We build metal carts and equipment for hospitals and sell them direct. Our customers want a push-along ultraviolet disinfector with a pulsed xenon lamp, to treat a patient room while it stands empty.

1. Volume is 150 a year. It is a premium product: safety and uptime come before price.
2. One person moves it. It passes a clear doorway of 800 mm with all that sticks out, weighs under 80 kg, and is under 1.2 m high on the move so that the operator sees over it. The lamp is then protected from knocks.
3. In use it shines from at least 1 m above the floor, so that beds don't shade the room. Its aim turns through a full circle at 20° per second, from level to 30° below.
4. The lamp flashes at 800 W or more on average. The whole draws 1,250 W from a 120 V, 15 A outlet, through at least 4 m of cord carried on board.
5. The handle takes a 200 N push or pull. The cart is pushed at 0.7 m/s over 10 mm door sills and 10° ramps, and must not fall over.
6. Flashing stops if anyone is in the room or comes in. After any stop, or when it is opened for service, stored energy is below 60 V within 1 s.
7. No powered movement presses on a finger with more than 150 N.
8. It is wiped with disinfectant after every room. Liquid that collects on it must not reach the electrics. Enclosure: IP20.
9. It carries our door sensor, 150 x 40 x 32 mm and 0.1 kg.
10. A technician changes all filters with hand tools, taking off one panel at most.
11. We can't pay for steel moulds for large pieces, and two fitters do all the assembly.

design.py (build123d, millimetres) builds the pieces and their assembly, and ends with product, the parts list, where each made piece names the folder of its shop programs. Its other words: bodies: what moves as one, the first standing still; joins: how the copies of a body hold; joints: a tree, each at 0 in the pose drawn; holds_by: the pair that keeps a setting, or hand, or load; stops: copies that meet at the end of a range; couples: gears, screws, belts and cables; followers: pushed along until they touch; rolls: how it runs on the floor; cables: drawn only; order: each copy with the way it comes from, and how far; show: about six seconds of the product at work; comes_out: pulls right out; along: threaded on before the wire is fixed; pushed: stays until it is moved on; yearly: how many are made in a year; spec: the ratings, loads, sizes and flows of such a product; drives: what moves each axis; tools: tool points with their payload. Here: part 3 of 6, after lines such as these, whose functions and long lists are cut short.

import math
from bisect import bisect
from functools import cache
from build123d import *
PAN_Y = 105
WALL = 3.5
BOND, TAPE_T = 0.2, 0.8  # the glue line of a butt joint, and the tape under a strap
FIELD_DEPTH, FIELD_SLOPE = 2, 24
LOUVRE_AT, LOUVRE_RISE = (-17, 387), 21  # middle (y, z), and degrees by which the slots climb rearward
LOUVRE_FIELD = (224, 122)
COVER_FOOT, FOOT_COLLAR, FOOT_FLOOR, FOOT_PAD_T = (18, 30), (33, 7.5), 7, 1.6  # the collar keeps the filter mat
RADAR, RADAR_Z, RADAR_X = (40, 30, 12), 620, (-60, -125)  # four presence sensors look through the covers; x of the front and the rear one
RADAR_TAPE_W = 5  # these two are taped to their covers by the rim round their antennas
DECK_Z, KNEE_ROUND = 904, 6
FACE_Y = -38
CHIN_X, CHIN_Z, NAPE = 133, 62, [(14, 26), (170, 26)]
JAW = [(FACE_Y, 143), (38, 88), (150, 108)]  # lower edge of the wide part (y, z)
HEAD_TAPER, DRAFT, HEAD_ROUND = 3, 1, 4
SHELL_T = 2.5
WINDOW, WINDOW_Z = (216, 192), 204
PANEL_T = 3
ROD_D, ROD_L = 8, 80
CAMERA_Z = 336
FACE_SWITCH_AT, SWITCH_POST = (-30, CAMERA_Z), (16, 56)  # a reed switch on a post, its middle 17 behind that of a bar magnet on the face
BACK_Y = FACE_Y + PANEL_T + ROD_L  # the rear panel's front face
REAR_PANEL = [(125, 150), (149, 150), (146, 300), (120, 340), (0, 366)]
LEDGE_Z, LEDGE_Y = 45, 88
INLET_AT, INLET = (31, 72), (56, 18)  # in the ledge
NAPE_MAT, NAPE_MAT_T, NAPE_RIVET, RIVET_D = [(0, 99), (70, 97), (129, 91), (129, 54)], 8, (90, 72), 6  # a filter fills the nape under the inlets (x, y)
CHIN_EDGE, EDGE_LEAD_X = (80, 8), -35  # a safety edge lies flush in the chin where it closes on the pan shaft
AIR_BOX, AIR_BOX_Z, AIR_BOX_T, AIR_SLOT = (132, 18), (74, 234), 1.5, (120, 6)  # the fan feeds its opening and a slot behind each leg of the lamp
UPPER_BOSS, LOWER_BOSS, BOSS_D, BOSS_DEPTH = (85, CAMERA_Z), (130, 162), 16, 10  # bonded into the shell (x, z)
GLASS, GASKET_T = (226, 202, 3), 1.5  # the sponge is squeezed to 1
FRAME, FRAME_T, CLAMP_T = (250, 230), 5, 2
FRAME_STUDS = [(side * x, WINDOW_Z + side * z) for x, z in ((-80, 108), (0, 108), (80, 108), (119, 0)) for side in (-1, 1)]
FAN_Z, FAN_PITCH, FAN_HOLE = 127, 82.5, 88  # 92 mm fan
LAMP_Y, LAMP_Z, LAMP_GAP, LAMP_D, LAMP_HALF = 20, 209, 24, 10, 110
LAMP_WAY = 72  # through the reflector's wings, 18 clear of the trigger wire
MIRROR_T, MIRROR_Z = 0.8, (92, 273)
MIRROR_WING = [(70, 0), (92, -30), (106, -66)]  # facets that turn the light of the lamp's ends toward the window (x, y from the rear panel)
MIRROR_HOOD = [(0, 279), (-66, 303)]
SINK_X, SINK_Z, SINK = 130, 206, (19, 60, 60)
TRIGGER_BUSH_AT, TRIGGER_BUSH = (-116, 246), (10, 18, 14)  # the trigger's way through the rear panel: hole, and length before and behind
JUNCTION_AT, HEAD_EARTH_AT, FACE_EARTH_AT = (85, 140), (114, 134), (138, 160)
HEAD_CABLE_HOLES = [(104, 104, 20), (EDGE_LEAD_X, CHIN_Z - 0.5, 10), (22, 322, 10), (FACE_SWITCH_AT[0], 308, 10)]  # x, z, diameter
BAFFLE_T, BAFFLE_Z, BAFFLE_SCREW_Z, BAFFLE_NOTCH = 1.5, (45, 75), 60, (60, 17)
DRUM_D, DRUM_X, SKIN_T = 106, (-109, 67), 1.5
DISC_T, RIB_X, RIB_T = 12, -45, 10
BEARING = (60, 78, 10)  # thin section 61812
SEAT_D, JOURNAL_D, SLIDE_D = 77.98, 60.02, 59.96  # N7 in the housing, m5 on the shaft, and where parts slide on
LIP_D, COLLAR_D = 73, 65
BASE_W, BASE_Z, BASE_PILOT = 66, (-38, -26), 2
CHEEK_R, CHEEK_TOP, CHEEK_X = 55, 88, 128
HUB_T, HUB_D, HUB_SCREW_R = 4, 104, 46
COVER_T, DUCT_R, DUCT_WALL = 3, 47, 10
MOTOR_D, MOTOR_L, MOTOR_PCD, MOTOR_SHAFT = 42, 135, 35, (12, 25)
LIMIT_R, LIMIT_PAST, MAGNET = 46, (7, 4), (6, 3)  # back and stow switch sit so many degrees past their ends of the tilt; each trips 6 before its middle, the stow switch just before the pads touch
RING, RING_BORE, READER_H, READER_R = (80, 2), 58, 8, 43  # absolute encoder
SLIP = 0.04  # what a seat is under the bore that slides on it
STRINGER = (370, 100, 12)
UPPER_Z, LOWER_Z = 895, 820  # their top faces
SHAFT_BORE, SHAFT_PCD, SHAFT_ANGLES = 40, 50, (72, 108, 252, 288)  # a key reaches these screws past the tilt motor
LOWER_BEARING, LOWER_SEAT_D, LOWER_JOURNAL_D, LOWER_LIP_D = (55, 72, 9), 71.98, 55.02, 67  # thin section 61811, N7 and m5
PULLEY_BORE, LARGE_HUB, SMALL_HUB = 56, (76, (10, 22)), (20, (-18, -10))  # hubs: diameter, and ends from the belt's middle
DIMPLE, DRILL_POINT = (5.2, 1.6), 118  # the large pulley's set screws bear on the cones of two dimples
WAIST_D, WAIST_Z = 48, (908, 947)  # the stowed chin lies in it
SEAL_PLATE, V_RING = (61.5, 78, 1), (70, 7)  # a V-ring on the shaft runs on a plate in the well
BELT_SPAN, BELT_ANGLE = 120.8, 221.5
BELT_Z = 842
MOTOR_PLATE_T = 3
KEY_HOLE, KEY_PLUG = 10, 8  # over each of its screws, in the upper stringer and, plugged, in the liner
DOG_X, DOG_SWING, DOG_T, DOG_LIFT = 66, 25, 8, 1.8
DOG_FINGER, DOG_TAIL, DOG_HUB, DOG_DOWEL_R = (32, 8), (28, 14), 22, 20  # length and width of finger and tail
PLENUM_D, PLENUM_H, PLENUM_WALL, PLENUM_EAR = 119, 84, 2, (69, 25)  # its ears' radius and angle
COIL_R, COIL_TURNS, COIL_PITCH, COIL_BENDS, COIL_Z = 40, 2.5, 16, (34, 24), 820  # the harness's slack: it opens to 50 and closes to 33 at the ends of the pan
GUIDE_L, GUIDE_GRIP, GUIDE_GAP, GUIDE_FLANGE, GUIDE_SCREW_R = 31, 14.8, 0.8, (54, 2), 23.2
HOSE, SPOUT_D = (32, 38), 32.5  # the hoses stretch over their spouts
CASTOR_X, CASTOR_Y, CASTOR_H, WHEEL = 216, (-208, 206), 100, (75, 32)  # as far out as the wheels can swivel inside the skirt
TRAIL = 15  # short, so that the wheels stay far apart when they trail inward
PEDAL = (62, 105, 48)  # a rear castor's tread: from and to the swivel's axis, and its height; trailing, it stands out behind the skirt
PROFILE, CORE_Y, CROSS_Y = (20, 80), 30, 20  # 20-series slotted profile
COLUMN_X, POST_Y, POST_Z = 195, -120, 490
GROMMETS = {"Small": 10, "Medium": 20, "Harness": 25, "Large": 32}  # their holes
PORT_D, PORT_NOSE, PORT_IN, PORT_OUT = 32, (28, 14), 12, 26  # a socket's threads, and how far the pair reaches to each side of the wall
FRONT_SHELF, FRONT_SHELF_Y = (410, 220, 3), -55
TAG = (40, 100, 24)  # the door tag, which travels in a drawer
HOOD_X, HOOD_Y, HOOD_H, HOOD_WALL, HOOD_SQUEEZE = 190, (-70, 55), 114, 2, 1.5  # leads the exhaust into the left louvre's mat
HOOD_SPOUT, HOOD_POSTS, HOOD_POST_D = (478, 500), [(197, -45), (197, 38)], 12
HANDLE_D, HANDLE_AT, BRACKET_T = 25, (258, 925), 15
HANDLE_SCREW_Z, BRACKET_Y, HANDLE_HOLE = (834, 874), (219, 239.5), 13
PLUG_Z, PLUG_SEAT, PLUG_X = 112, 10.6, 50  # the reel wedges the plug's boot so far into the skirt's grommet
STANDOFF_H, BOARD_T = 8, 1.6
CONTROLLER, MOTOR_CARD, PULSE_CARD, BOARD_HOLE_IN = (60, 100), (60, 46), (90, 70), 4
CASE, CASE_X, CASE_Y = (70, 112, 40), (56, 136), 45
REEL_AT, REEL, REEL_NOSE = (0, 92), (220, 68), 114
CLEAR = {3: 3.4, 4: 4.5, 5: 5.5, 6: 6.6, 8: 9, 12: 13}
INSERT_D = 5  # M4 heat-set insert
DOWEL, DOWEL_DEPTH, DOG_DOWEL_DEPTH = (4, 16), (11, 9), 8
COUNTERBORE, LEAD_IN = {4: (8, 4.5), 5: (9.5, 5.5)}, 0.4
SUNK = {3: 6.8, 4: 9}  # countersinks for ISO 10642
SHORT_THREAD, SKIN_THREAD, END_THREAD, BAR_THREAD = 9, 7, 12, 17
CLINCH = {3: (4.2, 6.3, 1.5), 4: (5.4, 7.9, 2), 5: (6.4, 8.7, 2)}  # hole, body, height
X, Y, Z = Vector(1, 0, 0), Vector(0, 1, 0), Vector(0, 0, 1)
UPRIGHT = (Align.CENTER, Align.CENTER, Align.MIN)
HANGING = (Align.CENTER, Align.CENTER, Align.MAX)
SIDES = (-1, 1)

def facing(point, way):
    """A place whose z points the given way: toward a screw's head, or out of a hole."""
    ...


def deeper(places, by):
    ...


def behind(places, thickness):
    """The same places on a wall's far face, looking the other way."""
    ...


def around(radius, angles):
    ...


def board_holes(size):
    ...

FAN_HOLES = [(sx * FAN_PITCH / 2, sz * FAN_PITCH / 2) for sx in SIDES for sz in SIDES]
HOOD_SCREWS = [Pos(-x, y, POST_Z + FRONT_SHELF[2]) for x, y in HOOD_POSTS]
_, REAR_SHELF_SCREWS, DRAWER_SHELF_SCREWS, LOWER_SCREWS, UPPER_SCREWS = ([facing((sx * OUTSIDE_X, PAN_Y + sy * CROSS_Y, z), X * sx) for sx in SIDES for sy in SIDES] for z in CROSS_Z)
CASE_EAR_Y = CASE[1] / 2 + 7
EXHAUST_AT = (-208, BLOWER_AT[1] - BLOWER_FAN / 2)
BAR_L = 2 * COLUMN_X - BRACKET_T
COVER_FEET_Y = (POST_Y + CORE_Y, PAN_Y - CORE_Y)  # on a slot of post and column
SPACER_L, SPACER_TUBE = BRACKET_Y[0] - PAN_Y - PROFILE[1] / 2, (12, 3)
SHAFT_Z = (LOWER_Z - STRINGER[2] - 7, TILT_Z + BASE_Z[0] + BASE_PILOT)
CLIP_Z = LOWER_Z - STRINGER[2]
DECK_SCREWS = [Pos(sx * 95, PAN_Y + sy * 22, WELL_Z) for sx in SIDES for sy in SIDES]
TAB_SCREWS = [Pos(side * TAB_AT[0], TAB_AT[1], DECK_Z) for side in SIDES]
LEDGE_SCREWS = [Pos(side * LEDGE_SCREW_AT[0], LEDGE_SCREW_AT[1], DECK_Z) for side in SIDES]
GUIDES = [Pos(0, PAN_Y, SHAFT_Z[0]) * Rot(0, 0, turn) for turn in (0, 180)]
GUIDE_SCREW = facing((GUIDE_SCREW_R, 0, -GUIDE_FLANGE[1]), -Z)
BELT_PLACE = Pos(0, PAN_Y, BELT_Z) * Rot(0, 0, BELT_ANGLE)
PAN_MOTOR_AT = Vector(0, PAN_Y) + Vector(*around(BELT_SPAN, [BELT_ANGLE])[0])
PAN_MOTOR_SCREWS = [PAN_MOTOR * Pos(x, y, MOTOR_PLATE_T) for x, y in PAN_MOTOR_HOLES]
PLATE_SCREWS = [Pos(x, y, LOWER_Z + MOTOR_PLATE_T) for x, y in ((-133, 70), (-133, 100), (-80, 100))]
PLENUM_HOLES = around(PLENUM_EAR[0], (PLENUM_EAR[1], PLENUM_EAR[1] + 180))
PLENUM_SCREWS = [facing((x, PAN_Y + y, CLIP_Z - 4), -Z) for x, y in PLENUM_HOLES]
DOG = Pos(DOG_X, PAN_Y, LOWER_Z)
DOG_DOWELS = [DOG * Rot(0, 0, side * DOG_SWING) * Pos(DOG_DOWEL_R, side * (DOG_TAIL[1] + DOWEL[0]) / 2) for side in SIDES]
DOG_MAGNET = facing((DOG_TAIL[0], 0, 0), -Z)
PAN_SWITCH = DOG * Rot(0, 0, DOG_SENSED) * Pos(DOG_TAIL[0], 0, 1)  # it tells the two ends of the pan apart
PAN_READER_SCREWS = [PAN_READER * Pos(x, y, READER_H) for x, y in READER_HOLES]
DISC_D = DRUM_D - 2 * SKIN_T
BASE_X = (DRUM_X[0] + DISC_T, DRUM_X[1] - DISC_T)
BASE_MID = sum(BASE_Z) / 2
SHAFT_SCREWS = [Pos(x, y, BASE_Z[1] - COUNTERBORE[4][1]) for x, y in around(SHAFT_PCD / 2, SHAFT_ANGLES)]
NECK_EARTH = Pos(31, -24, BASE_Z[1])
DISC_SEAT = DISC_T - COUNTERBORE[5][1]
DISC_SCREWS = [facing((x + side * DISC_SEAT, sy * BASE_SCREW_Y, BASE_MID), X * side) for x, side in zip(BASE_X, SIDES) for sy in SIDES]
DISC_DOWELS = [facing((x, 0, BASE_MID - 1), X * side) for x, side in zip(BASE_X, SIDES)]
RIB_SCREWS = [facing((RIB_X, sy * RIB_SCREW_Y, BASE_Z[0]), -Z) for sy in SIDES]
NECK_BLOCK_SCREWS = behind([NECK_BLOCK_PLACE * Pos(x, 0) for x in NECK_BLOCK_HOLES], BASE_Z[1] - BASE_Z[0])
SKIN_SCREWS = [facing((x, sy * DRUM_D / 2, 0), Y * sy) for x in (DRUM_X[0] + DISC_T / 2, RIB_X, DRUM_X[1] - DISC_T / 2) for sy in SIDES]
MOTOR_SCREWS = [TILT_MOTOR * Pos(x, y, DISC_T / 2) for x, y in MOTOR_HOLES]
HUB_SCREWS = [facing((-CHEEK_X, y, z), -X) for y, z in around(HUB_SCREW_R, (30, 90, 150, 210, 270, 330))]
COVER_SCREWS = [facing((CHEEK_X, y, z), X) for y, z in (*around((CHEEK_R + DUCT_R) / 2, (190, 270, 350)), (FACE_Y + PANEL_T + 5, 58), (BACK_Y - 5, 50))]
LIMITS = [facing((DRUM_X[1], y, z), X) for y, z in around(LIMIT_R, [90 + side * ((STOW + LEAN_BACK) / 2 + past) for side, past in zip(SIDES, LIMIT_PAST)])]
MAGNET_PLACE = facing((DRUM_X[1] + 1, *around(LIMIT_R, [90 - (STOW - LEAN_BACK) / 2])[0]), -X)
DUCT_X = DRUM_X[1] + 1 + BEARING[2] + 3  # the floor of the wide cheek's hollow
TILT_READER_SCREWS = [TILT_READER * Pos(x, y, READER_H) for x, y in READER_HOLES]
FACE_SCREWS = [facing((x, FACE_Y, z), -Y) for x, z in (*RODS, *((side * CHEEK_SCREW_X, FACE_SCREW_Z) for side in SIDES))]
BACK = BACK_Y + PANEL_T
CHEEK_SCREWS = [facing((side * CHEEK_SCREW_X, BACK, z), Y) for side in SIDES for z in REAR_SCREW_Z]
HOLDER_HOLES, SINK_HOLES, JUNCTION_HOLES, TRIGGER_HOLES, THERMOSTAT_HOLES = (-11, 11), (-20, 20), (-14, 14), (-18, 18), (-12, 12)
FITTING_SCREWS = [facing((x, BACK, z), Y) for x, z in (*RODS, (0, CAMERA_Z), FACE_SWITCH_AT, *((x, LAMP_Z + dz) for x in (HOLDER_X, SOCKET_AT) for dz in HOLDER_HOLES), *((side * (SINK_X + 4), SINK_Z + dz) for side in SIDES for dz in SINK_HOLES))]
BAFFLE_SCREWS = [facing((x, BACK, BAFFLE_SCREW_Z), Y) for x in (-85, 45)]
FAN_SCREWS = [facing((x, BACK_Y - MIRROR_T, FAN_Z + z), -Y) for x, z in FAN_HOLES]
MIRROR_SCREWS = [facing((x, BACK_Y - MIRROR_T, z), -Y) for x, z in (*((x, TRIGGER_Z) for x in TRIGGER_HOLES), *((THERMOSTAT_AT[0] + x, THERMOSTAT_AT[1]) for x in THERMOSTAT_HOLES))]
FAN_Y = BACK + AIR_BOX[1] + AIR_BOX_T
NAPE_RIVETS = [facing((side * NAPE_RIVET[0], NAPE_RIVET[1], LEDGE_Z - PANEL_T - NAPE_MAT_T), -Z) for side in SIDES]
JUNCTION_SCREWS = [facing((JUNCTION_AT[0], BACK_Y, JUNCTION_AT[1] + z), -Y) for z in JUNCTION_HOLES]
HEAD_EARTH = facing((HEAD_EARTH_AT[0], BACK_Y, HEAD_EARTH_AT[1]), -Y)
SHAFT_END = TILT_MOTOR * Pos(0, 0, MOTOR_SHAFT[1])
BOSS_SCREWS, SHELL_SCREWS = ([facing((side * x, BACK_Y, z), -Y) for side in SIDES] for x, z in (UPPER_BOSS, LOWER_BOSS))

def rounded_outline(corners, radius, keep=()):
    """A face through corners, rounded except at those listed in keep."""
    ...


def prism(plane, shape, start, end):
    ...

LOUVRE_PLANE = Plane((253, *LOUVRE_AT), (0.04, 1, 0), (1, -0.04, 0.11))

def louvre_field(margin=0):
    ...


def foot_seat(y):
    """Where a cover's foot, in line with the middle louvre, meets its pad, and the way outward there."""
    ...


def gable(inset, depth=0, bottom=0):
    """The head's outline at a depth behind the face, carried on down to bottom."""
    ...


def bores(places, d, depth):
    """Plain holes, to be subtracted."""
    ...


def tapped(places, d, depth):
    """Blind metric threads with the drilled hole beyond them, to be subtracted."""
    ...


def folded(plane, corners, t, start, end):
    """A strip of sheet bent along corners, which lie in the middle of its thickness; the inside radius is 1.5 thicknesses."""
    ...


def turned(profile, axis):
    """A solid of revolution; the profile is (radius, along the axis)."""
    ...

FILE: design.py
CASE_WALL, CASE_EAR_T, CABLE_WAY = 2, 3, (38, 32)
CASE_DRAFT = 4  # in the cable ways the mould's halves shut on each other along the wall


def case_body(inset):
    with BuildPart() as body:
        with BuildSketch():
            RectangleRounded(CASE[0] - 2 * inset, CASE[1] - 2 * inset, 5 - inset)
        extrude(amount=CASE[2] - inset, taper=CASE_DRAFT)
        fillet(body.edges().group_by(Axis.Z)[-1], 3 - inset)
        if not inset:
            with BuildSketch():
                with Locations(*((side * 20, side * CASE_EAR_Y - side * 3) for side in SIDES)):
                    SlotOverall(18, 12, rotation=90)
            extrude(amount=CASE_EAR_T, taper=DRAFT)
    return body.part


def make_card_case():
    with BuildPart() as case:
        add(case_body(0))
        add(case_body(CASE_WALL), mode=Mode.SUBTRACT)
        for side in SIDES:
            with BuildSketch(Plane.XZ.offset(-side * CASE[1] / 2)):
                with Locations((-side * 6, 0)):
                    Trapezoid(CABLE_WAY[0] + 2, CABLE_WAY[1], 90 - DRAFT, align=(Align.CENTER, Align.MIN))
            extrude(amount=3 * CASE_WALL, both=True, mode=Mode.SUBTRACT)
        add(bores([Pos(side * 20, side * CASE_EAR_Y, CASE_EAR_T) for side in SIDES], CLEAR[3], 4), mode=Mode.SUBTRACT)
    return case.part


def bare_board(size):
    with BuildPart() as board:
        with BuildSketch():
            Rectangle(*size)
            with Locations(*board_holes(size)):
                Circle(3.2 / 2, mode=Mode.SUBTRACT)
        extrude(amount=BOARD_T)
    return board.part


def make_controller():
    return bare_board(CONTROLLER)


def make_motor_card():
    return bare_board(MOTOR_CARD)


def make_pulse_card():
    return bare_board(PULSE_CARD)


def bearing_seat(place, through, d=SEAT_D, lip_d=LIP_D, depth=BEARING[2]):
    """A seat for a thin-section bearing with a lead-in, and the bore through the lip behind it; to be subtracted."""
    r, lip = d / 2, lip_d / 2
    return turned([(0, 0), (r + LEAD_IN, 0), (r, -LEAD_IN), (r, -depth), (lip, -depth), (lip, -through), (0, -through)], Axis.Z).moved(place)


UPPER_SEAT, LOWER_SEAT = Pos(0, PAN_Y, UPPER_Z), facing((0, PAN_Y, CLIP_Z), -Z)
UPPER_THREADS = [([*deeper(DECK_SCREWS, WALL), *deeper([*TAB_SCREWS, *LEDGE_SCREWS], DECK_Z - UPPER_Z)], 5), (deeper(PAN_READER_SCREWS, READER_H), 3)]
LOWER_THREADS = [([*deeper(PLATE_SCREWS, MOTOR_PLATE_T), DOG], 5), (deeper(PLENUM_SCREWS, 4), 4)]
KEY_HOLES = [Pos(p.position.X, p.position.Y, UPPER_Z) for p in PLATE_SCREWS]


def stringer(top, seat, ends, holes):
    with BuildPart() as plate:
        with Locations((0, PAN_Y, top)):
            Box(*STRINGER, align=HANGING)
        add(seat, mode=Mode.SUBTRACT)
        add(tapped(deeper(ends, PROFILE[0]), 5, END_THREAD), mode=Mode.SUBTRACT)
        for places, d in holes:
            add(bores(places, d, STRINGER[2] + 2), mode=Mode.SUBTRACT)
    return plate.part

def make_upper_stringer():
    return stringer(UPPER_Z, bearing_seat(UPPER_SEAT, STRINGER[2]), UPPER_SCREWS, [*UPPER_THREADS, (KEY_HOLES, KEY_HOLE)])


def make_lower_stringer():
    seat = bearing_seat(LOWER_SEAT, STRINGER[2], LOWER_SEAT_D, LOWER_LIP_D, LOWER_BEARING[2])
    return stringer(LOWER_Z, seat, LOWER_SCREWS, [*LOWER_THREADS, ([PAN_SWITCH], 5), (DOG_DOWELS, DOWEL[0])])


def dog_outline():
    with BuildSketch() as outline:
        Circle(DOG_HUB / 2)
        for (long, wide), side in ((DOG_FINGER, -1), (DOG_TAIL, 1)):
            with Locations((side * long / 2, 0)):
                SlotCenterToCenter(long, wide)
        fillet([v for v in outline.vertices() if abs(math.hypot(v.X, v.Y) - DOG_HUB / 2) < 0.01 and abs(v.Y) > 1], 4)
    return outline.sketch


DOG_BORE = 6.03


def make_stop_dog():
    with BuildPart() as dog:
        extrude(dog_outline(), DOG_T, dir=Z)
        add(bores([Pos(0, 0, DOG_T)], DOG_BORE, DOG_T + 1), mode=Mode.SUBTRACT)
        add(bores([DOG_MAGNET], MAGNET[0] + 0.1, MAGNET[1]), mode=Mode.SUBTRACT)
    return dog.part


def pulley_screws(hub, hub_z):
    return [facing(way * (hub / 2) + Z * (sum(hub_z) / 2), way) for way in (-X, Y)]


CLIP_GROOVE = (52, 2.15)  # DIN 471, 55 x 2
SHAFT_THREADS = [Pos(p.position.X, p.position.Y, SHAFT_Z[1]) for p in SHAFT_SCREWS]
GUIDE_THREADS = deeper([Pos(0, -PAN_Y) * guide * GUIDE_SCREW for guide in GUIDES], GUIDE_FLANGE[1])
DIMPLES = [Pos(0, -PAN_Y) * BELT_PLACE * p for p in pulley_screws(PULLEY_BORE, LARGE_HUB[1])]


def shaft_halves():
    """The pan shaft's outside as (radius, z): from the lower end up to the collar, and from the collar to the upper end.
    It steps up from the lower bearing over pulley and encoder ring to the upper bearing, so each passes freely to its shoulder."""
    (low, high), r, journal, waist, collar, groove = SHAFT_Z, SLIDE_D / 2, JOURNAL_D / 2, WAIST_D / 2, COLLAR_D / 2, CLIP_GROOVE[0] / 2
    nose, pulley_seat, ring_seat = ((d - SLIP) / 2 for d in (LOWER_BEARING[0], PULLEY_BORE, RING_BORE))
    small, past, pulley_top, ring_top = LOWER_JOURNAL_D / 2, CLIP_Z + LOWER_BEARING[2] + 1, BELT_Z + LARGE_HUB[1][1], UPPER_Z - STRINGER[2] - READER_H - 1
    lower = [(nose - 1, low), (nose, low + 1), (nose, CLIP_Z - CLIP_GROOVE[1]), (groove, CLIP_Z - CLIP_GROOVE[1]), (groove, CLIP_Z), (small, CLIP_Z), (small, past), (pulley_seat, past + 1),
             (pulley_seat, pulley_top), (ring_seat - 0.3, pulley_top), (ring_seat, pulley_top + 0.3), (ring_seat, ring_top), (r, ring_top),
             (r, UPPER_Z - BEARING[2] - 1), (journal, UPPER_Z - BEARING[2]), (journal, UPPER_Z), (collar, UPPER_Z)]
    upper = [(collar, UPPER_Z + 3), (r, UPPER_Z + 3), (r, WAIST_Z[0]), (waist, WAIST_Z[0] + 6), (waist, WAIST_Z[1] - 6), (r, WAIST_Z[1]), (r, high - 0.5), (r - 0.5, high)]
    return lower, upper


def make_pan_shaft():
    (low, high), bore, (lower, upper) = SHAFT_Z, SHAFT_BORE / 2, shaft_halves()
    with BuildPart() as shaft:
        add(turned([(bore + 1, low), *lower, *upper, (bore + 1, high), (bore, high - 1), (bore, low + 1)], Axis.Z))
        add(tapped(SHAFT_THREADS, 4, END_THREAD), mode=Mode.SUBTRACT)
        add(tapped(GUIDE_THREADS, 3, SKIN_THREAD), mode=Mode.SUBTRACT)
        spot, deep = DIMPLE[0] / 2, DIMPLE[1]
        dimple = turned([(0, -deep - spot / math.tan(math.radians(DRILL_POINT / 2))), (spot, -deep), (spot, 1), (0, 1)], Axis.Z)
        add([dimple.moved(place) for place in DIMPLES], mode=Mode.SUBTRACT)
    return shaft.part


def make_harness_guide():  # one of two halves that line the shaft's mouth; the bore shuts their jaws on the harness, so that only its coil takes the pan
    r, grip, (flange, t) = SHAFT_BORE / 2 - 0.1, GUIDE_GRIP / 2, GUIDE_FLANGE
    with BuildPart() as guide:
        add(turned([(r - 0.6, GUIDE_L), (r, GUIDE_L - 2), (r, 0), (flange / 2, 0), (flange / 2, -t), (r, -t), (r - 1.5, -0.5), (r - 1.5, GUIDE_L)], Axis.Z))
        with BuildSketch(Plane.XY.offset(GUIDE_L)):
            with PolarLocations((r - 1) / 2, 2, -45, 180):
                Rectangle(r - 1, 2)
            Circle(grip + 2.5)
            Circle(grip, mode=Mode.SUBTRACT)
        extrude(amount=-12)
        split(bisect_by=Plane.YZ.offset(GUIDE_GAP / 2))
        add(bores([GUIDE_SCREW], CLEAR[3], t + 0.01), mode=Mode.SUBTRACT)
    return guide.part


def make_motor_plate():
    with BuildPart() as plate:
        with BuildSketch(Plane.XY.offset(LOWER_Z)):
            with Locations((-96, 56)):
                RectangleRounded(100, 114, 8)
            with Locations(*((p.position.X, p.position.Y) for p in PLATE_SCREWS)):
                SlotOverall(12, CLEAR[5], rotation=BELT_ANGLE, mode=Mode.SUBTRACT)  # to tighten the belt
            with Locations((PAN_MOTOR_AT.X, PAN_MOTOR_AT.Y)):
                Circle(14 / 2, mode=Mode.SUBTRACT)
        extrude(amount=MOTOR_PLATE_T)
        add(bores(PAN_MOTOR_SCREWS, CLEAR[4], 4), mode=Mode.SUBTRACT)
    return plate.part


SPIGOT_L, PLENUM_MOUTH = 24, 94
GLAND, GLAND_HOLE, SLIT = (33, 12, 8), 29, 3  # the foam's outside, bore and thickness; the harness's upper plugs pass the hole


def make_plenum():  # holds the harness's slack coil, and leads the shaft's air into the hose
    r, spout, mouth, wall, end = PLENUM_D / 2, SPOUT_D / 2, PLENUM_MOUTH / 2, PLENUM_WALL, -PLENUM_H - SPIGOT_L
    with BuildPart() as plenum:
        with BuildSketch():
            SlotCenterToCenter(2 * PLENUM_EAR[0], 16, rotation=PLENUM_EAR[1])
            with Locations(*PLENUM_HOLES):
                Circle(CLEAR[4] / 2, mode=Mode.SUBTRACT)
        extrude(amount=-4)
        add(turned([(0, 0), (r, 0), (r, -PLENUM_H), (spout, -PLENUM_H), (spout, end + 1), (spout - 1, end), (0, end)], Axis.Z))
        add(turned([(0, 0), (mouth, 0), (mouth, -wall), (r - wall, -wall), (r - wall, wall - PLENUM_H), (spout - wall, wall - PLENUM_H), (spout - wall, end), (0, end)], Axis.Z), mode=Mode.SUBTRACT)
        add(bores([facing((0, COIL_R, -PLENUM_H), -Z)], GLAND_HOLE, wall + 1), mode=Mode.SUBTRACT)
    return plenum.part


def make_cable_gland():  # slit foam, laid round the harness and squeezed shut by the plenum, so that the blower draws from the head
    with BuildPart() as gland:
        with BuildSketch():
            Circle(GLAND[0] / 2)
            Circle(GLAND[1] / 2, mode=Mode.SUBTRACT)
            Rectangle(GLAND[0], SLIT, align=(Align.MIN, Align.CENTER), mode=Mode.SUBTRACT)
        extrude(amount=GLAND[2])
    return gland.part


CHANNEL_W, CHANNEL_X, CHANNEL_H, BORE_CHAMFER = 22, 40, 7, 0.8


def channel_outline():
    with BuildSketch() as outline:
        with Locations((CHANNEL_X / 2, 0)):
            SlotOverall(CHANNEL_X, CHANNEL_W)
    return outline.sketch


def make_tilt_base():
    with BuildPart() as base:
        with Locations((sum(BASE_X) / 2, 0, BASE_MID)):
            Box(BASE_X[1] - BASE_X[0], BASE_W, BASE_Z[1] - BASE_Z[0])
        with BuildSketch(Plane.XY.offset(BASE_Z[1])):
            Circle(SHAFT_BORE / 2)
        extrude(amount=BASE_Z[0] - BASE_Z[1], mode=Mode.SUBTRACT)
        with BuildSketch(Plane.XY.offset(BASE_Z[1])):
            add(channel_outline())
        extrude(amount=-CHANNEL_H, mode=Mode.SUBTRACT)  # lets air and cables out under the motor
        with Locations((0, 0, BASE_Z[1])):
            Cone(SHAFT_BORE / 2 - 1, SHAFT_BORE / 2 + BORE_CHAMFER, BORE_CHAMFER + 1, align=HANGING, mode=Mode.SUBTRACT)
        add(bores([facing((0, 0, BASE_Z[0]), -Z)], BEARING[0], BASE_PILOT), mode=Mode.SUBTRACT)
        with Locations(*deeper(SHAFT_SCREWS, -COUNTERBORE[4][1])):
            CounterBoreHole(CLEAR[4] / 2, COUNTERBORE[4][0] / 2, COUNTERBORE[4][1])
        add(bores([*RIB_SCREWS, *NECK_BLOCK_SCREWS], CLEAR[4], 13), mode=Mode.SUBTRACT)
        add(bores([NECK_EARTH], 5, 13), mode=Mode.SUBTRACT)
        add(tapped(deeper(DISC_SCREWS, DISC_SEAT), 5, END_THREAD), mode=Mode.SUBTRACT)
        add(bores(DISC_DOWELS, DOWEL[0], DOWEL_DEPTH[0]), mode=Mode.SUBTRACT)
    return base.part


LEFT_END, RIGHT_END = DRUM_X[0] - 1 - BEARING[2], DUCT_X + READER_H + RING[1] + 2


def skin_threads(station):
    return deeper(SKIN_SCREWS[2 * station:2 * station + 2], SKIN_T)


def spigot(face, side, end):
    """A disc's outside as (radius, x), from its rim over the collar and the bearing's journal to its end."""
    journal, r, past = JOURNAL_D / 2, SLIDE_D / 2, face + side * (1 + BEARING[2])
    ring_seat, shoulder = (RING_BORE - SLIP) / 2, DUCT_X + READER_H + 1
    nose = [(journal, past), (r, past + side), (r, shoulder), (ring_seat, shoulder), (ring_seat, end - side * 0.5)] if end != past else [(journal, end - side * 0.5)]
    return [(DISC_D / 2, face), (COLLAR_D / 2, face), (COLLAR_D / 2, face + side), (journal, face + side), *nose, (nose[-1][0] - 0.5, end)]


def disc(face, side, end, inside, index):
    """An end of the drum, with a spigot for the cheek's bearing. inside: its bore, from the spigot's end inward."""
    with BuildPart() as part:
        add(turned([(DISC_D / 2, face - side * DISC_T), *spigot(face, side, end), *inside], Axis.X))
        with Locations(*deeper(DISC_SCREWS[2 * index:2 * index + 2], -COUNTERBORE[5][1])):
            CounterBoreHole(CLEAR[5] / 2, COUNTERBORE[5][0] / 2, COUNTERBORE[5][1], DISC_T)
        add(bores(behind([DISC_DOWELS[index]], 0), DOWEL[0] + 0.02, DOWEL_DEPTH[1]), mode=Mode.SUBTRACT)
        add(tapped(skin_threads(2 * index), 3, SKIN_THREAD), mode=Mode.SUBTRACT)
    return part.part


MOTOR_PILOT, RECESS_D, DUCT_BORE = 28, 46, 50
MOTOR_BORE = [(RECESS_D / 2, LEFT_END), (RECESS_D / 2, BASE_X[0] - DISC_T / 2), (MOTOR_PILOT / 2, BASE_X[0] - DISC_T / 2), (MOTOR_PILOT / 2, BASE_X[0])]


def make_motor_disc():
    with BuildPart() as part:
        add(disc(DRUM_X[0], -1, LEFT_END, MOTOR_BORE, 0))
        add(bores(MOTOR_SCREWS, CLEAR[4], DISC_T), mode=Mode.SUBTRACT)
    return part.part


def make_duct_disc():
    r = DUCT_BORE / 2
    with BuildPart() as part:
        add(disc(DRUM_X[1], 1, RIGHT_END, [(r + 1, RIGHT_END), (r, RIGHT_END - 1), (r, BASE_X[1] + 1), (r + 1, BASE_X[1])], 1))
        add(bores(LIMITS, 5, DISC_T + 1), mode=Mode.SUBTRACT)
    return part.part


RIB_THREADS = deeper(RIB_SCREWS, BASE_Z[1] - BASE_Z[0])


def rib_outline():
    with BuildSketch() as outline:
        Circle(DISC_D / 2)
        with Locations((0, BASE_Z[1])):
            Rectangle(DRUM_D, DRUM_D, align=(Align.CENTER, Align.MAX), mode=Mode.SUBTRACT)
        with Locations((0, DRUM_D / 2)):
            SlotCenterToCenter(DRUM_D, MOTOR_D + 0.6, rotation=90, mode=Mode.SUBTRACT)
    return outline.sketch


def make_drum_rib():  # a cradle for the motor
    with BuildPart() as rib:
        add(prism(Plane.YZ, rib_outline(), RIB_X - RIB_T / 2, RIB_X + RIB_T / 2))
        add(tapped(RIB_THREADS, 4, SHORT_THREAD), mode=Mode.SUBTRACT)
        add(tapped(skin_threads(1), 3, SKIN_THREAD), mode=Mode.SUBTRACT)
    return rib.part


SKIN_SEAM, SKIN_NOTCH = 0.3, 31  # degrees short of the top and bottom; half the notch round the pan shaft


def drum_skin(side):
    with BuildPart() as half:
        with BuildSketch(Plane.YZ.offset(DRUM_X[0])):
            Circle(DRUM_D / 2)
            Circle(DISC_D / 2, mode=Mode.SUBTRACT)
            Polygon((0, 0), *around(DRUM_D, [90 - side * a for a in (SKIN_SEAM, 90, 180 - SKIN_SEAM)]), align=None, mode=Mode.INTERSECT)
        extrude(amount=DRUM_X[1] - DRUM_X[0], dir=X)
        add(skin_notch(), mode=Mode.SUBTRACT)
        add(bores(SKIN_SCREWS, CLEAR[3], 3), mode=Mode.SUBTRACT)
    return half.part


def skin_notch():
    """The room for the pan shaft, its walls square to the skin."""
    spread = math.tan(math.asin(2 * SKIN_NOTCH / DISC_D))
    rings = [Wire([Edge.make_spline([(x, y * depth * spread / SKIN_NOTCH, -depth) for x, y in around(SKIN_NOTCH, range(5, 365, 10))], periodic=True, parameters=list(range(37)))]) for depth in (30, 60)]
    return Solid.make_loft(rings, ruled=True)


def make_front_skin():
    return drum_skin(-1)


def make_rear_skin():
    return drum_skin(1)


def cheek_outline(inset=0, wall=0, top=CHEEK_TOP):
    """Round the drum and up between the head's panels."""
    front, back = FACE_Y + PANEL_T + wall, BACK_Y - wall
    with BuildSketch() as outline:
        Circle(CHEEK_R - inset)
        with Locations(((front + back) / 2, 0)):
            Rectangle(back - front, top, align=(Align.CENTER, Align.MIN))
        fillet([v for v in outline.vertices() if 10 < v.Y < CHEEK_R], 8)
    return outline.sketch


LEFT_X, RIGHT_X = (HUB_T - CHEEK_X, DRUM_X[0] - 1), (DRUM_X[1] + 1, CHEEK_X - COVER_T)
LEFT_SEAT, RIGHT_SEAT = facing((LEFT_X[1], 0, 0), X), facing((RIGHT_X[0], 0, 0), -X)
LEFT_THREADS, RIGHT_THREADS = (deeper([FACE_SCREWS[4 + k], *CHEEK_SCREWS[2 * k:2 * k + 2]], PANEL_T) for k in (0, 1))


def make_left_cheek():
    with BuildPart() as cheek:
        add(prism(Plane.YZ, cheek_outline(), *LEFT_X))
        add(bearing_seat(LEFT_SEAT, LEFT_X[1] - LEFT_X[0]), mode=Mode.SUBTRACT)
        add(bores(deeper(HUB_SCREWS, HUB_T), 4, 15), mode=Mode.SUBTRACT)
        add(tapped(LEFT_THREADS, 4, SHORT_THREAD), mode=Mode.SUBTRACT)
    return cheek.part


CHEEK_M3 = [*deeper(COVER_SCREWS, COVER_T), *deeper(TILT_READER_SCREWS, READER_H)]


def duct_outline():
    return cheek_outline(CHEEK_R - DUCT_R, DUCT_WALL, CHEEK_TOP + 20)


def make_right_cheek():  # its hollow leads air and cables into the head
    with BuildPart() as cheek:
        add(prism(Plane.YZ, cheek_outline(), *RIGHT_X))
        add(prism(Plane.YZ, duct_outline(), DUCT_X, CHEEK_X), mode=Mode.SUBTRACT)
        add(bearing_seat(RIGHT_SEAT, DUCT_X - RIGHT_X[0]), mode=Mode.SUBTRACT)
        add(tapped(CHEEK_M3, 3, SKIN_THREAD), mode=Mode.SUBTRACT)
        add(bores(RIGHT_THREADS, 4, DUCT_WALL + 1), mode=Mode.SUBTRACT)
        add(bores([MAGNET_PLACE], MAGNET[0] + 0.1, MAGNET[1]), mode=Mode.SUBTRACT)
    return cheek.part


def make_cheek_cover():
    with BuildPart() as cover:
        add(prism(Plane.YZ, cheek_outline(), RIGHT_X[1], CHEEK_X))
        with Locations(*COVER_SCREWS):
            CounterSinkHole(CLEAR[3] / 2, SUNK[3] / 2, counter_sink_angle=90)
    return cover.part


HUB_BOSS, HUB_END, HUB_PILOT, HUB_WELL, KEY = 24, -105, 2, 17, (4, 16, 7.8)  # key 4 x 4 to DIN 6885: width, length, keyway from the axis


def hub_outside():
    """The hub's outside as (radius, x): boss, pilot and flange."""
    boss, pilot, flange, step = HUB_BOSS / 2, LIP_D / 2 - 0.06, HUB_D / 2, LEFT_X[0] + HUB_PILOT
    return [(boss - 0.5, HUB_END), (boss, HUB_END - 0.5), (boss, step), (pilot - 0.5, step), (pilot, step - 0.5), (pilot, LEFT_X[0]), (flange, LEFT_X[0]), (flange, 0.5 - CHEEK_X), (flange - 0.5, -CHEEK_X)]


def make_drive_hub():
    bore, well, floor = MOTOR_SHAFT[0] / 2, HUB_WELL / 2, SHAFT_END.position.X
    with BuildPart() as hub:
        add(turned([(bore, HUB_END), *hub_outside(), (well, -CHEEK_X), (well, floor), (bore, floor)], Axis.X))
        with Locations((-CHEEK_X, 0, 0)):
            Box(30, KEY[2], KEY[0], align=(Align.MIN, Align.MIN, Align.CENTER), mode=Mode.SUBTRACT)
        with Locations(*HUB_SCREWS):
            CounterSinkHole(CLEAR[4] / 2, SUNK[4] / 2, counter_sink_angle=90)
    return hub.part


def make_face_panel():
    inset = SHELL_T + 0.5
    jaw = JAW[0][1] + 2
    half = gable(inset, PANEL_T, jaw)[:3]
    half = [(CHIN_X - inset, CHIN_Z), (CHIN_X - inset, jaw - half[0][0] + CHIN_X - inset), *half]
    with BuildPart() as panel:
        with BuildSketch(Plane.XZ.offset(-FACE_Y)):
            add(rounded_outline([*half, *((-x, z) for x, z in half[-2::-1])], 1.5))
            with Locations((0, WINDOW_Z)):
                RectangleRounded(*WINDOW, 2, mode=Mode.SUBTRACT)
            with Locations((0, CAMERA_Z)):
                Circle(6.2 / 2, mode=Mode.SUBTRACT)
            with Locations(*FRAME_STUDS):
                Circle(3 / 2, mode=Mode.SUBTRACT)
            with Locations(FACE_EARTH_AT):
                Circle(5 / 2, mode=Mode.SUBTRACT)
            with Locations((0, CHIN_Z)):
                RectangleRounded(CHIN_EDGE[0] + 0.6, 2 * CHIN_EDGE[1] + 0.6, 0.5, mode=Mode.SUBTRACT)
        extrude(amount=-PANEL_T)
        add(bores(FACE_SCREWS, CLEAR[4], 4), mode=Mode.SUBTRACT)
    return panel.part


def air_slots():
    with BuildSketch() as slots:
        with Locations((0, LAMP_Z)), GridLocations(0, LAMP_GAP, 1, 2):
            SlotOverall(*AIR_SLOT)
    return prism(Plane.XZ, slots.sketch, -BACK - 1, 2 - BACK_Y)


def make_rear_panel():
    y, low, chin = BACK_Y + PANEL_T / 2, LEDGE_Z - PANEL_T / 2, REAR_PANEL[0][0]
    half = [(chin, LEDGE_Z + 10), *REAR_PANEL]
    with BuildPart() as panel:
        add(folded(Plane.YZ, [(y, LEDGE_Z + 10), (y, low), (LEDGE_Y, low)], PANEL_T, -chin, chin))
        add(prism(Plane.XZ, rounded_outline([*half, *((-x, z) for x, z in half[-2::-1])], 8, keep=(0, -1)), -BACK, -BACK_Y))
        for x, z, d in [(0, FAN_Z, FAN_HOLE), (*TRIGGER_BUSH_AT, TRIGGER_BUSH[0]), *HEAD_CABLE_HOLES]:
            add(bores([facing((x, BACK, z), Y)], d, 4), mode=Mode.SUBTRACT)
        add(bores([*CHEEK_SCREWS, *FITTING_SCREWS, *BAFFLE_SCREWS, *deeper([*FAN_SCREWS, *MIRROR_SCREWS], MIRROR_T), *JUNCTION_SCREWS, *SHELL_SCREWS, *BOSS_SCREWS], CLEAR[4], 4), mode=Mode.SUBTRACT)
        add(bores([HEAD_EARTH], CLINCH[5][0], 4), mode=Mode.SUBTRACT)
        add(bores(deeper(NAPE_RIVETS, NAPE_MAT_T), RIVET_D, 4), mode=Mode.SUBTRACT)
        add(air_slots(), mode=Mode.SUBTRACT)
        with BuildSketch(Plane.XY.offset(LEDGE_Z)):  # air inlets
            with Locations(*((side * INLET_AT[0], INLET_AT[1]) for side in SIDES)):
                SlotOverall(*INLET)
        extrude(amount=-PANEL_T, mode=Mode.SUBTRACT)
    return panel.part


def make_air_box():
    (wide, _), (low, high), half = AIR_BOX, AIR_BOX_Z, AIR_BOX_T / 2
    rim_y, floor, x = BACK + 0.3, FAN_Y - half, wide / 2 - half
    with BuildPart() as box:
        add(folded(Plane.XY, [(-x, rim_y), (-x, floor), (x, floor), (x, rim_y)], AIR_BOX_T, low + 4.5, high - 4.5))
        add(folded(Plane.YZ, [(rim_y, low + half), (floor, low + half), (floor, high - half), (rim_y, high - half)], AIR_BOX_T, 4.5 - wide / 2, wide / 2 - 4.5))
        add(bores([facing((0, FAN_Y, FAN_Z), Y)], FAN_HOLE, 2), mode=Mode.SUBTRACT)
        add(bores([facing((x, FAN_Y, FAN_Z + z), Y) for x, z in FAN_HOLES], CLEAR[4], 2), mode=Mode.SUBTRACT)
    return box.part


NAPE_MAT_PLANE = Plane.XY.offset(LEDGE_Z - PANEL_T - NAPE_MAT_T)


def make_nape_filter():  # open-cell foam; it pulls off its rivets from below
    with BuildPart() as mat:
        with BuildSketch(NAPE_MAT_PLANE):
            add(rounded_outline([*NAPE_MAT, *((-x, y) for x, y in NAPE_MAT[:0:-1])], 3, keep=(0, 1, -1)))
            with Locations(*((side * NAPE_RIVET[0], NAPE_RIVET[1]) for side in SIDES)):
                Circle(RIVET_D / 2, mode=Mode.SUBTRACT)
        extrude(amount=NAPE_MAT_T, dir=Z)
    return mat.part


ROD_ENDS = [facing((0, 0, 0), -Z), Pos(0, 0, ROD_L)]


def make_spacer_rod():
    r = ROD_D / 2
    with BuildPart() as rod:
        add(turned([(0, 0), (r - 0.3, 0), (r, 0.3), (r, ROD_L - 0.3), (r - 0.3, ROD_L), (0, ROD_L)], Axis.Z))
        add(tapped(ROD_ENDS, 4, SHORT_THREAD), mode=Mode.SUBTRACT)
    return rod.part


def make_switch_post():  # brings the face's switch within reach of its magnet
    with BuildPart() as post:
        add(rod(SWITCH_POST[0], 0, SWITCH_POST[1]))
        add(tapped(ROD_ENDS[:1], 4, SHORT_THREAD), mode=Mode.SUBTRACT)
    return post.part


def window_frame(outside, inside, t, holes=True):
    with BuildPart() as frame:
        with BuildSketch():
            RectangleRounded(*outside, 3)
            RectangleRounded(*inside, 2, mode=Mode.SUBTRACT)
            if holes:
                with Locations(*((x, z - WINDOW_Z) for x, z in FRAME_STUDS)):
                    Circle((CLEAR[3] if t < 3 else 4) / 2, mode=Mode.SUBTRACT)
        extrude(amount=t)
    return frame.part


def make_window_spacer():
    return window_frame(FRAME, (GLASS[0] + 0.6, GLASS[1] + 0.6), FRAME_T)


def make_window_clamp():
    return window_frame(FRAME, WINDOW, CLAMP_T)


def make_window_gasket():
    return window_frame(GLASS[:2], WINDOW, GASKET_T, holes=False)


def make_reflector():
    y = BACK_Y - MIRROR_T / 2
    wing = [(x, y + dy) for x, dy in MIRROR_WING]
    with BuildPart() as mirror_sheet:
        add(folded(Plane.XY, [*((-x, y) for x, y in wing[::-1]), *wing], MIRROR_T, *MIRROR_Z))
        add(folded(Plane.YZ, [(y, FAN_Z - 49), *((y + dy, z) for dy, z in MIRROR_HOOD)], MIRROR_T, 4 - wing[0][0], wing[0][0] - 4))
        add(bores([facing((0, BACK_Y, FAN_Z), Y)], FAN_HOLE, 2), mode=Mode.SUBTRACT)
        add(bores([*FAN_SCREWS, *MIRROR_SCREWS], CLEAR[4], 2), mode=Mode.SUBTRACT)
        add(air_slots(), mode=Mode.SUBTRACT)
        for side in SIDES:  # the lamp's way through the wings, with room for the trigger's voltage
            (x0, y0), (x1, y1) = wing[:2]
            with Locations(Pos(side * (x0 + x1) / 2, (y0 + y1) / 2, LAMP_Z) * Rot(0, 0, math.degrees(math.atan2(y1 - y0, side * (x1 - x0))))):
                with Locations((-8, 0, 0)):
                    Box(90, 60, LAMP_WAY, align=(Align.MIN, Align.CENTER, Align.CENTER), mode=Mode.SUBTRACT)
    return mirror_sheet.part


def make_chin_baffle():
    front, back, top = FACE_Y + PANEL_T + BAFFLE_T / 2, BACK_Y - BAFFLE_T / 2, BAFFLE_Z[1] - BAFFLE_T / 2
    with BuildPart() as baffle:
        add(folded(Plane.YZ, [(front, BAFFLE_Z[0]), (front, top), (back, top), (back, BAFFLE_Z[0])], BAFFLE_T, DRUM_X[0] - 0.5, DRUM_X[1] + 0.5))
        with Locations((0, front, BAFFLE_Z[0])):
            Box(BAFFLE_NOTCH[0], 4, BAFFLE_NOTCH[1], align=UPRIGHT, mode=Mode.SUBTRACT)  # clears the pan shaft when stowed
        add(bores(deeper(BAFFLE_SCREWS, PANEL_T), CLINCH[4][0], 2), mode=Mode.SUBTRACT)
        add(bores([facing((EDGE_LEAD_X, FACE_Y + PANEL_T, CHIN_Z + 2), -Y)], 4, 2), mode=Mode.SUBTRACT)  # the safety edge's lead
        add(bores([facing((EDGE_LEAD_X, BACK_Y, HEAD_CABLE_HOLES[1][1]), Y)], GROMMETS["Small"] + 3, 2), mode=Mode.SUBTRACT)
    return baffle.part


SINK_THREADS = [facing((4, z, 0), -Z) for z in SINK_HOLES]


def sink_section():
    with BuildSketch() as section:
        Rectangle(8, SINK[1], align=(Align.MIN, Align.CENTER))
        with GridLocations(0, (SINK[1] - 3) / 7, 1, 8):
            Rectangle(SINK[0], 3, align=(Align.MIN, Align.CENTER))
    return section.sketch


def make_heat_sink():
    with BuildPart() as sink:
        extrude(sink_section(), SINK[2], dir=Z)
        add(tapped(SINK_THREADS, 4, SHORT_THREAD), mode=Mode.SUBTRACT)
    return sink.part


BAR_ENDS = [facing((side * BAR_L / 2, 0, 0), X * side) for side in SIDES]

def make_handle_bar():
    with BuildPart() as bar:
        Cylinder(HANDLE_D / 2, BAR_L, rotation=(0, 90, 0))
        add(tapped(BAR_ENDS, 6, BAR_THREAD), mode=Mode.SUBTRACT)
    return bar.part


BRACKET_HOLES, BRACKET_EYE = [facing((0, BRACKET_Y[1], z), Y) for z in HANDLE_SCREW_Z], facing((BRACKET_T / 2, *HANDLE_AT), X)


def bracket_outline():
    (front, back), (y, z), r = BRACKET_Y, HANDLE_AT, HANDLE_D / 2 + 2
    low, knee = HANDLE_SCREW_Z[0] - 12, HANDLE_SCREW_Z[1] + 12
    with BuildSketch() as outline:
        add(rounded_outline([(front, low), (back, low), (back, knee), (y + r * 0.8, z - r * 0.6), (y - r * 0.6, z + r * 0.8), (front, knee + 14)], 6, keep=(3, 4)))
        with Locations(HANDLE_AT):
            Circle(r)
    return outline.sketch


def make_handle_bracket():
    with BuildPart() as bracket:
        add(prism(Plane.YZ, bracket_outline(), -BRACKET_T / 2, BRACKET_T / 2))
        add(bores([BRACKET_EYE], CLEAR[6], BRACKET_T + 1), mode=Mode.SUBTRACT)
        add(bores(BRACKET_HOLES, CLEAR[5], BRACKET_Y[1] - BRACKET_Y[0] + 1), mode=Mode.SUBTRACT)
    return bracket.part


def make_handle_spacer():
    d, wall = SPACER_TUBE
    with BuildPart() as spacer:
        with BuildSketch():
            Circle(d / 2)
            Circle(d / 2 - wall, mode=Mode.SUBTRACT)
        extrude(amount=SPACER_L)
    return spacer.part


MAT_T, MAT_TAB = 6, (50, 30)
MAT_PLACE = LOUVRE_PLANE.offset(-FIELD_DEPTH - WALL - MAT_T / 2 - 1)


def make_filter_mat():  # carbon foam behind a louvre; it hangs by slits on the cover's feet, and is lifted off and drawn out at the back by its tab
    end = LOUVRE_FIELD[0] / 2
    with BuildPart() as mat:
        with BuildSketch():
            add(louvre_field(-2))
            with Locations((end, end * math.tan(math.radians(LOUVRE_RISE)) - MAT_TAB[1])):
                RectangleRounded(2 * MAT_TAB[0], MAT_TAB[1], 8)
            with Locations(*(tuple(MAT_PLACE.to_local_coords(foot_seat(y)[0]))[:2] for y in COVER_FEET_Y)):
                Circle(COVER_FOOT[1] / 2, mode=Mode.SUBTRACT)
                Rectangle(SLIT, LOUVRE_FIELD[1], align=(Align.CENTER, Align.MAX), mode=Mode.SUBTRACT)
        extrude(amount=MAT_T / 2, both=True)
    return mat.part


def hood_body(inset):
    (front, rear), half = HOOD_Y, HOOD_H / 2 - inset
    rise = lambda y: LOUVRE_AT[1] + (y - LOUVRE_AT[0]) * math.tan(math.radians(LOUVRE_RISE))
    corners = [(y, rise(y) + side * half) for y, side in ((front + inset, -1), (rear - inset, -1), (rear - inset, 1), (front + inset, 1))]
    with BuildPart() as body:
        add(prism(Plane.YZ, rounded_outline(corners, 8 - inset), HOOD_X + inset, 270))
        add(rod(SPOUT_D - 2 * inset, rise(EXHAUST_AT[1]), HOOD_SPOUT[1]).moved(Pos(-EXHAUST_AT[0], EXHAUST_AT[1])))
        if not inset:
            add([rod(HOOD_POST_D, rise(y), POST_Z).moved(Pos(x, y)) for x, y in HOOD_POSTS])
    return body.part


def make_exhaust_hood():
    with BuildPart() as hood:
        add(hood_body(0))
        add(hood_body(HOOD_WALL), mode=Mode.SUBTRACT)
        split(bisect_by=MAT_PLACE.offset(HOOD_SQUEEZE - MAT_T / 2), keep=Keep.BOTTOM)
        mirror(about=Plane.YZ, mode=Mode.REPLACE)
        add(bores(deeper(HOOD_SCREWS, FRONT_SHELF[2]), INSERT_D, BOSS_DEPTH), mode=Mode.SUBTRACT)
    return hood.part


def make_seal_plate():
    with BuildPart() as plate:
        with BuildSketch():
            Circle(SEAL_PLATE[1] / 2)
            Circle(SEAL_PLATE[0] / 2, mode=Mode.SUBTRACT)
        extrude(amount=SEAL_PLATE[2])
    return plate.part


def make_wiper():  # a V-ring, stretched on the shaft; its lip sheds water like an umbrella
    bore, (r, high) = SLIDE_D / 2 - 0.65, (V_RING[0] / 2, V_RING[1])
    return turned([(bore, high), (r - 1, high), (r - 1, 3.6), (bore + 2.2, 3.2), (r, 0.4), (r - 0.6, -0.2), (bore, 2.8)], Axis.Z)


# Standard parts
SCREW_HEADS = {
    "ISO7380": {3: (5.7, 1.65), 4: (7.6, 2.2), 5: (9.5, 2.75), 6: (10.5, 3.3), 8: (14, 4.4)},
    "ISO4762": {3: (5.5, 3), 4: (7, 4), 5: (8.5, 5), 6: (10, 6)},
    "ISO10642": {3: (6.72, 1.86), 4: (8.96, 2.48)},
}
KEY_SIZE = {3: 2, 4: 2.5, 5: 3, 6: 4, 8: 5}


@cache
def screw(name):
    standard, size = name.split(" M")
    d, length = map(int, size.split("x"))
    r, (across, high) = d / 2, SCREW_HEADS[standard][d]
    head = {
        "ISO7380": [(r, 0), (across / 2, 0), (across / 2, 0.15 * high), (0.455 * across, 0.4 * high), (0.2 * across, high), (0, high)],
        "ISO4762": [(r, 0), (across / 2, 0), (across / 2, 0.9 * high), (0.45 * across, high), (0, high)],
        "ISO10642": [(r, -high), (across / 2, 0), (0, 0)],
    }[standard]
    with BuildPart() as part:
        add(turned([(0, -length), (0.77 * r, -length), (r, 0.12 * d - length), *head], Axis.Z))
        with BuildSketch(Plane.XY.offset(head[-1][1])):
            RegularPolygon((KEY_SIZE[d] + (standard == "ISO4762") * (0.5 + 0.5 * (d > 4))) / 2, 6, major_radius=False)
        extrude(amount=-0.55 * high, mode=Mode.SUBTRACT)
    return part.part


def ring(inside, outside, low, high):
    return turned([(inside / 2, low), (outside / 2, low), (outside / 2, high), (inside / 2, high)], Axis.Z)


@cache
def clinch_nut(d):
    shank, body, high = CLINCH[d]
    return turned([(d / 2, -0.9), (shank / 2, -0.9), (shank / 2, 0), (body / 2, 0), (body / 2, high), (d / 2, high)], Axis.Z)


@cache
def hex_nut(d, flats, high):
    with BuildPart() as nut:
        with BuildSketch():
            RegularPolygon(flats / 2, 6, major_radius=False)
            Circle(d / 2, mode=Mode.SUBTRACT)
        extrude(amount=high)
    return nut.part


def rod(d, low, high):
    return turned([(0, low), (d / 2, low), (d / 2, high), (0, high)], Axis.Z)


def slot_nut(d):
    with BuildPart() as nut:
        with BuildSketch(Plane.XZ):
            Polygon((-2.9, 1.2), (-2.9, 0), (-5, 0), (-5, -1.5), (-2.9, -3.6), (2.9, -3.6), (5, -1.5), (5, 0), (2.9, 0), (2.9, 1.2), align=None)
        extrude(amount=5, both=True)
        Cylinder(d / 2, 10, mode=Mode.SUBTRACT)
    return nut.part


def make_circlip():
    with BuildPart() as clip:
        with BuildSketch():
            with Locations((0, 1)):
                Circle(CLIP_GROOVE[0] / 2 + 4.5)
            with Locations(*((side * 5, -CLIP_GROOVE[0] / 2 - 3.5) for side in SIDES)):
                Circle(4)
                Circle(1.25, mode=Mode.SUBTRACT)
            Circle(CLIP_GROOVE[0] / 2, mode=Mode.SUBTRACT)
            Rectangle(2.4, 40, align=(Align.CENTER, Align.MAX), mode=Mode.SUBTRACT)
        extrude(amount=-2)
    return clip.part


def make_castor_head():
    return turned([(0, -14), (6, -14), (6, -5), (22, -5), (22, 0), (6, 0), (6, 24), (5, 25), (0, 25)], Axis.Z)


AXLE_Z = WHEEL[0] / 2 - CASTOR_H


def make_castor_fork():
    with BuildPart() as fork:
        with BuildSketch(Plane.XZ):
            Polygon((-18, -10), (20, -10), (TRAIL + 9, AXLE_Z + 2), (TRAIL + 5, AXLE_Z - 8), (TRAIL - 7, AXLE_Z - 7), align=None)
        extrude(amount=WHEEL[1] / 2 + 4.5, both=True)
        with Locations((0, 0, -13)):
            Box(120, WHEEL[1] + 4, 80, align=HANGING, mode=Mode.SUBTRACT)
        add(rod(44, -13, -5.05))
        Cylinder(6.05, 30, mode=Mode.SUBTRACT)
        with Locations((TRAIL, 0, AXLE_Z)):
            Cylinder(4, WHEEL[1] + 14, rotation=(90, 0, 0))
        with BuildSketch(Plane.XZ.offset(WHEEL[1] / 2 + 4.5), Plane.XZ.offset(-WHEEL[1] / 2 - 8.5)):  # the axle's head and nut
            with Locations((TRAIL, AXLE_Z)):
                RegularPolygon(13 / 2, 6, major_radius=False)
        extrude(amount=4)
    return fork.part


def make_brake_fork():
    (start, end, top), leg = PEDAL, WHEEL[1] / 2 + 4.5
    with BuildPart() as fork:
        add(make_castor_fork())
        with BuildSketch(Plane.XY.offset(top - CASTOR_H)):
            with Locations((TRAIL - 4, 0)):
                RectangleRounded(end - TRAIL + 4, 2 * leg + 3, 5, align=(Align.MIN, Align.CENTER))
                Rectangle(start - TRAIL + 4, 2 * leg - 3, align=(Align.MIN, Align.CENTER), mode=Mode.SUBTRACT)
        extrude(amount=-6)
        with Locations((end - 18, 0, top - CASTOR_H)), GridLocations(8, 0, 4, 1):
            Box(3, 2 * leg - 8, 1, align=HANGING, mode=Mode.SUBTRACT)
    return fork.part


def make_castor_wheel():
    with BuildPart() as wheel:
        Cylinder(WHEEL[0] / 2, WHEEL[1], rotation=(90, 0, 0))
        fillet(wheel.edges().filter_by(GeomType.CIRCLE), 10)
        Cylinder(8, WHEEL[1] + 3.6, rotation=(90, 0, 0))
        Cylinder(4.05, WHEEL[1] + 4, rotation=(90, 0, 0), mode=Mode.SUBTRACT)
    return wheel.part


def make_cord_reel():
    with BuildPart() as reel:
        Cylinder(REEL[0] / 2, REEL[1], align=UPRIGHT)
        fillet(reel.edges().group_by(Axis.Z)[-1], 8)
        with Locations((PLUG_X - REEL_AT[0], REEL_NOSE, 0)):
            Box(30, 36, REEL[1] - 8, align=(Align.CENTER, Align.MAX, Align.MIN))
        add(bores([facing((x, y, 0), -Z) for x, y in around(80, (30, 150, 270))], 5, 12), mode=Mode.SUBTRACT)
    return reel.part


def grommet(hole, wall):
    r = hole / 2
    return turned([(r - 1.5, -wall - 2), (r, -wall - 2), (r + 0.7, -wall), (r, -wall), (r, 0), (r + 2, 0), (r + 2, 1.5), (r - 1.5, 1.5)], Axis.Z)


def make_mains_plug():  # NEMA 5-15P; it parks with its grip outside the skirt
    with BuildPart() as plug:
        add(turned([(0, 0), (6, 0), (7, 10), (14, 18), (14, 36), (0, 36)], Axis.Z))
        with Locations((-6.35, -3, 36), (6.35, -3, 36)):
            Box(1.5, 6.35, 16, align=UPRIGHT)
        with Locations((0, 8.9, 36)):
            Cylinder(2.4, 19, align=UPRIGHT)
    return plug.part


def make_port_socket():
    (nose, long), r = PORT_NOSE, PORT_D / 2
    return turned([(0, -PORT_IN), (r, -PORT_IN), (r, 0), (r + 3, 0), (r + 3, 2), (nose / 2, 2), (nose / 2, long), (0, long)], Axis.Z)


def make_port_plug():
    (nose, long), r = PORT_NOSE, PORT_D / 2
    return turned([(nose / 2, 3), (r + 1, 3), (r + 1, long + 4), (nose / 2, long + 7), (nose / 2, PORT_OUT), (0, PORT_OUT), (0, long), (nose / 2, long)], Axis.Z)


def make_aerial():
    return turned([(0, -10), (3, -10), (3, 0), (6, 0), (6, 14), (4, 18), (3, 84), (2, 86), (0, 86)], Axis.Z)


def make_door_tag():
    wide, long, high = TAG
    with BuildPart() as tag:
        with BuildSketch():
            RectangleRounded(wide, long, 3)
        extrude(amount=high)
        with BuildSketch(Plane.XY.offset(4)):  # the loop for the door's handle
            with Locations((0, long / 2)):
                SlotOverall(100, wide - 2, rotation=90)
                SlotOverall(97, wide - 5, rotation=90, mode=Mode.SUBTRACT)
        extrude(amount=high - 8)
        with Locations((0, -long / 4, high - 2)):
            Sphere(10)  # the motion sensor's lens
    return tag.part


def make_radar():  # it looks along z, away from its base
    with BuildPart() as sensor:
        with BuildSketch():
            RectangleRounded(*RADAR[:2], 3)
        extrude(amount=RADAR[2])
    return sensor.part


def make_radar_tape():
    with BuildPart() as tape:
        with BuildSketch():
            RectangleRounded(*RADAR[:2], 3)
            Rectangle(RADAR[0] - 2 * RADAR_TAPE_W, RADAR[1] - 2 * RADAR_TAPE_W, mode=Mode.SUBTRACT)
        extrude(amount=TAPE_T)
    return tape.part
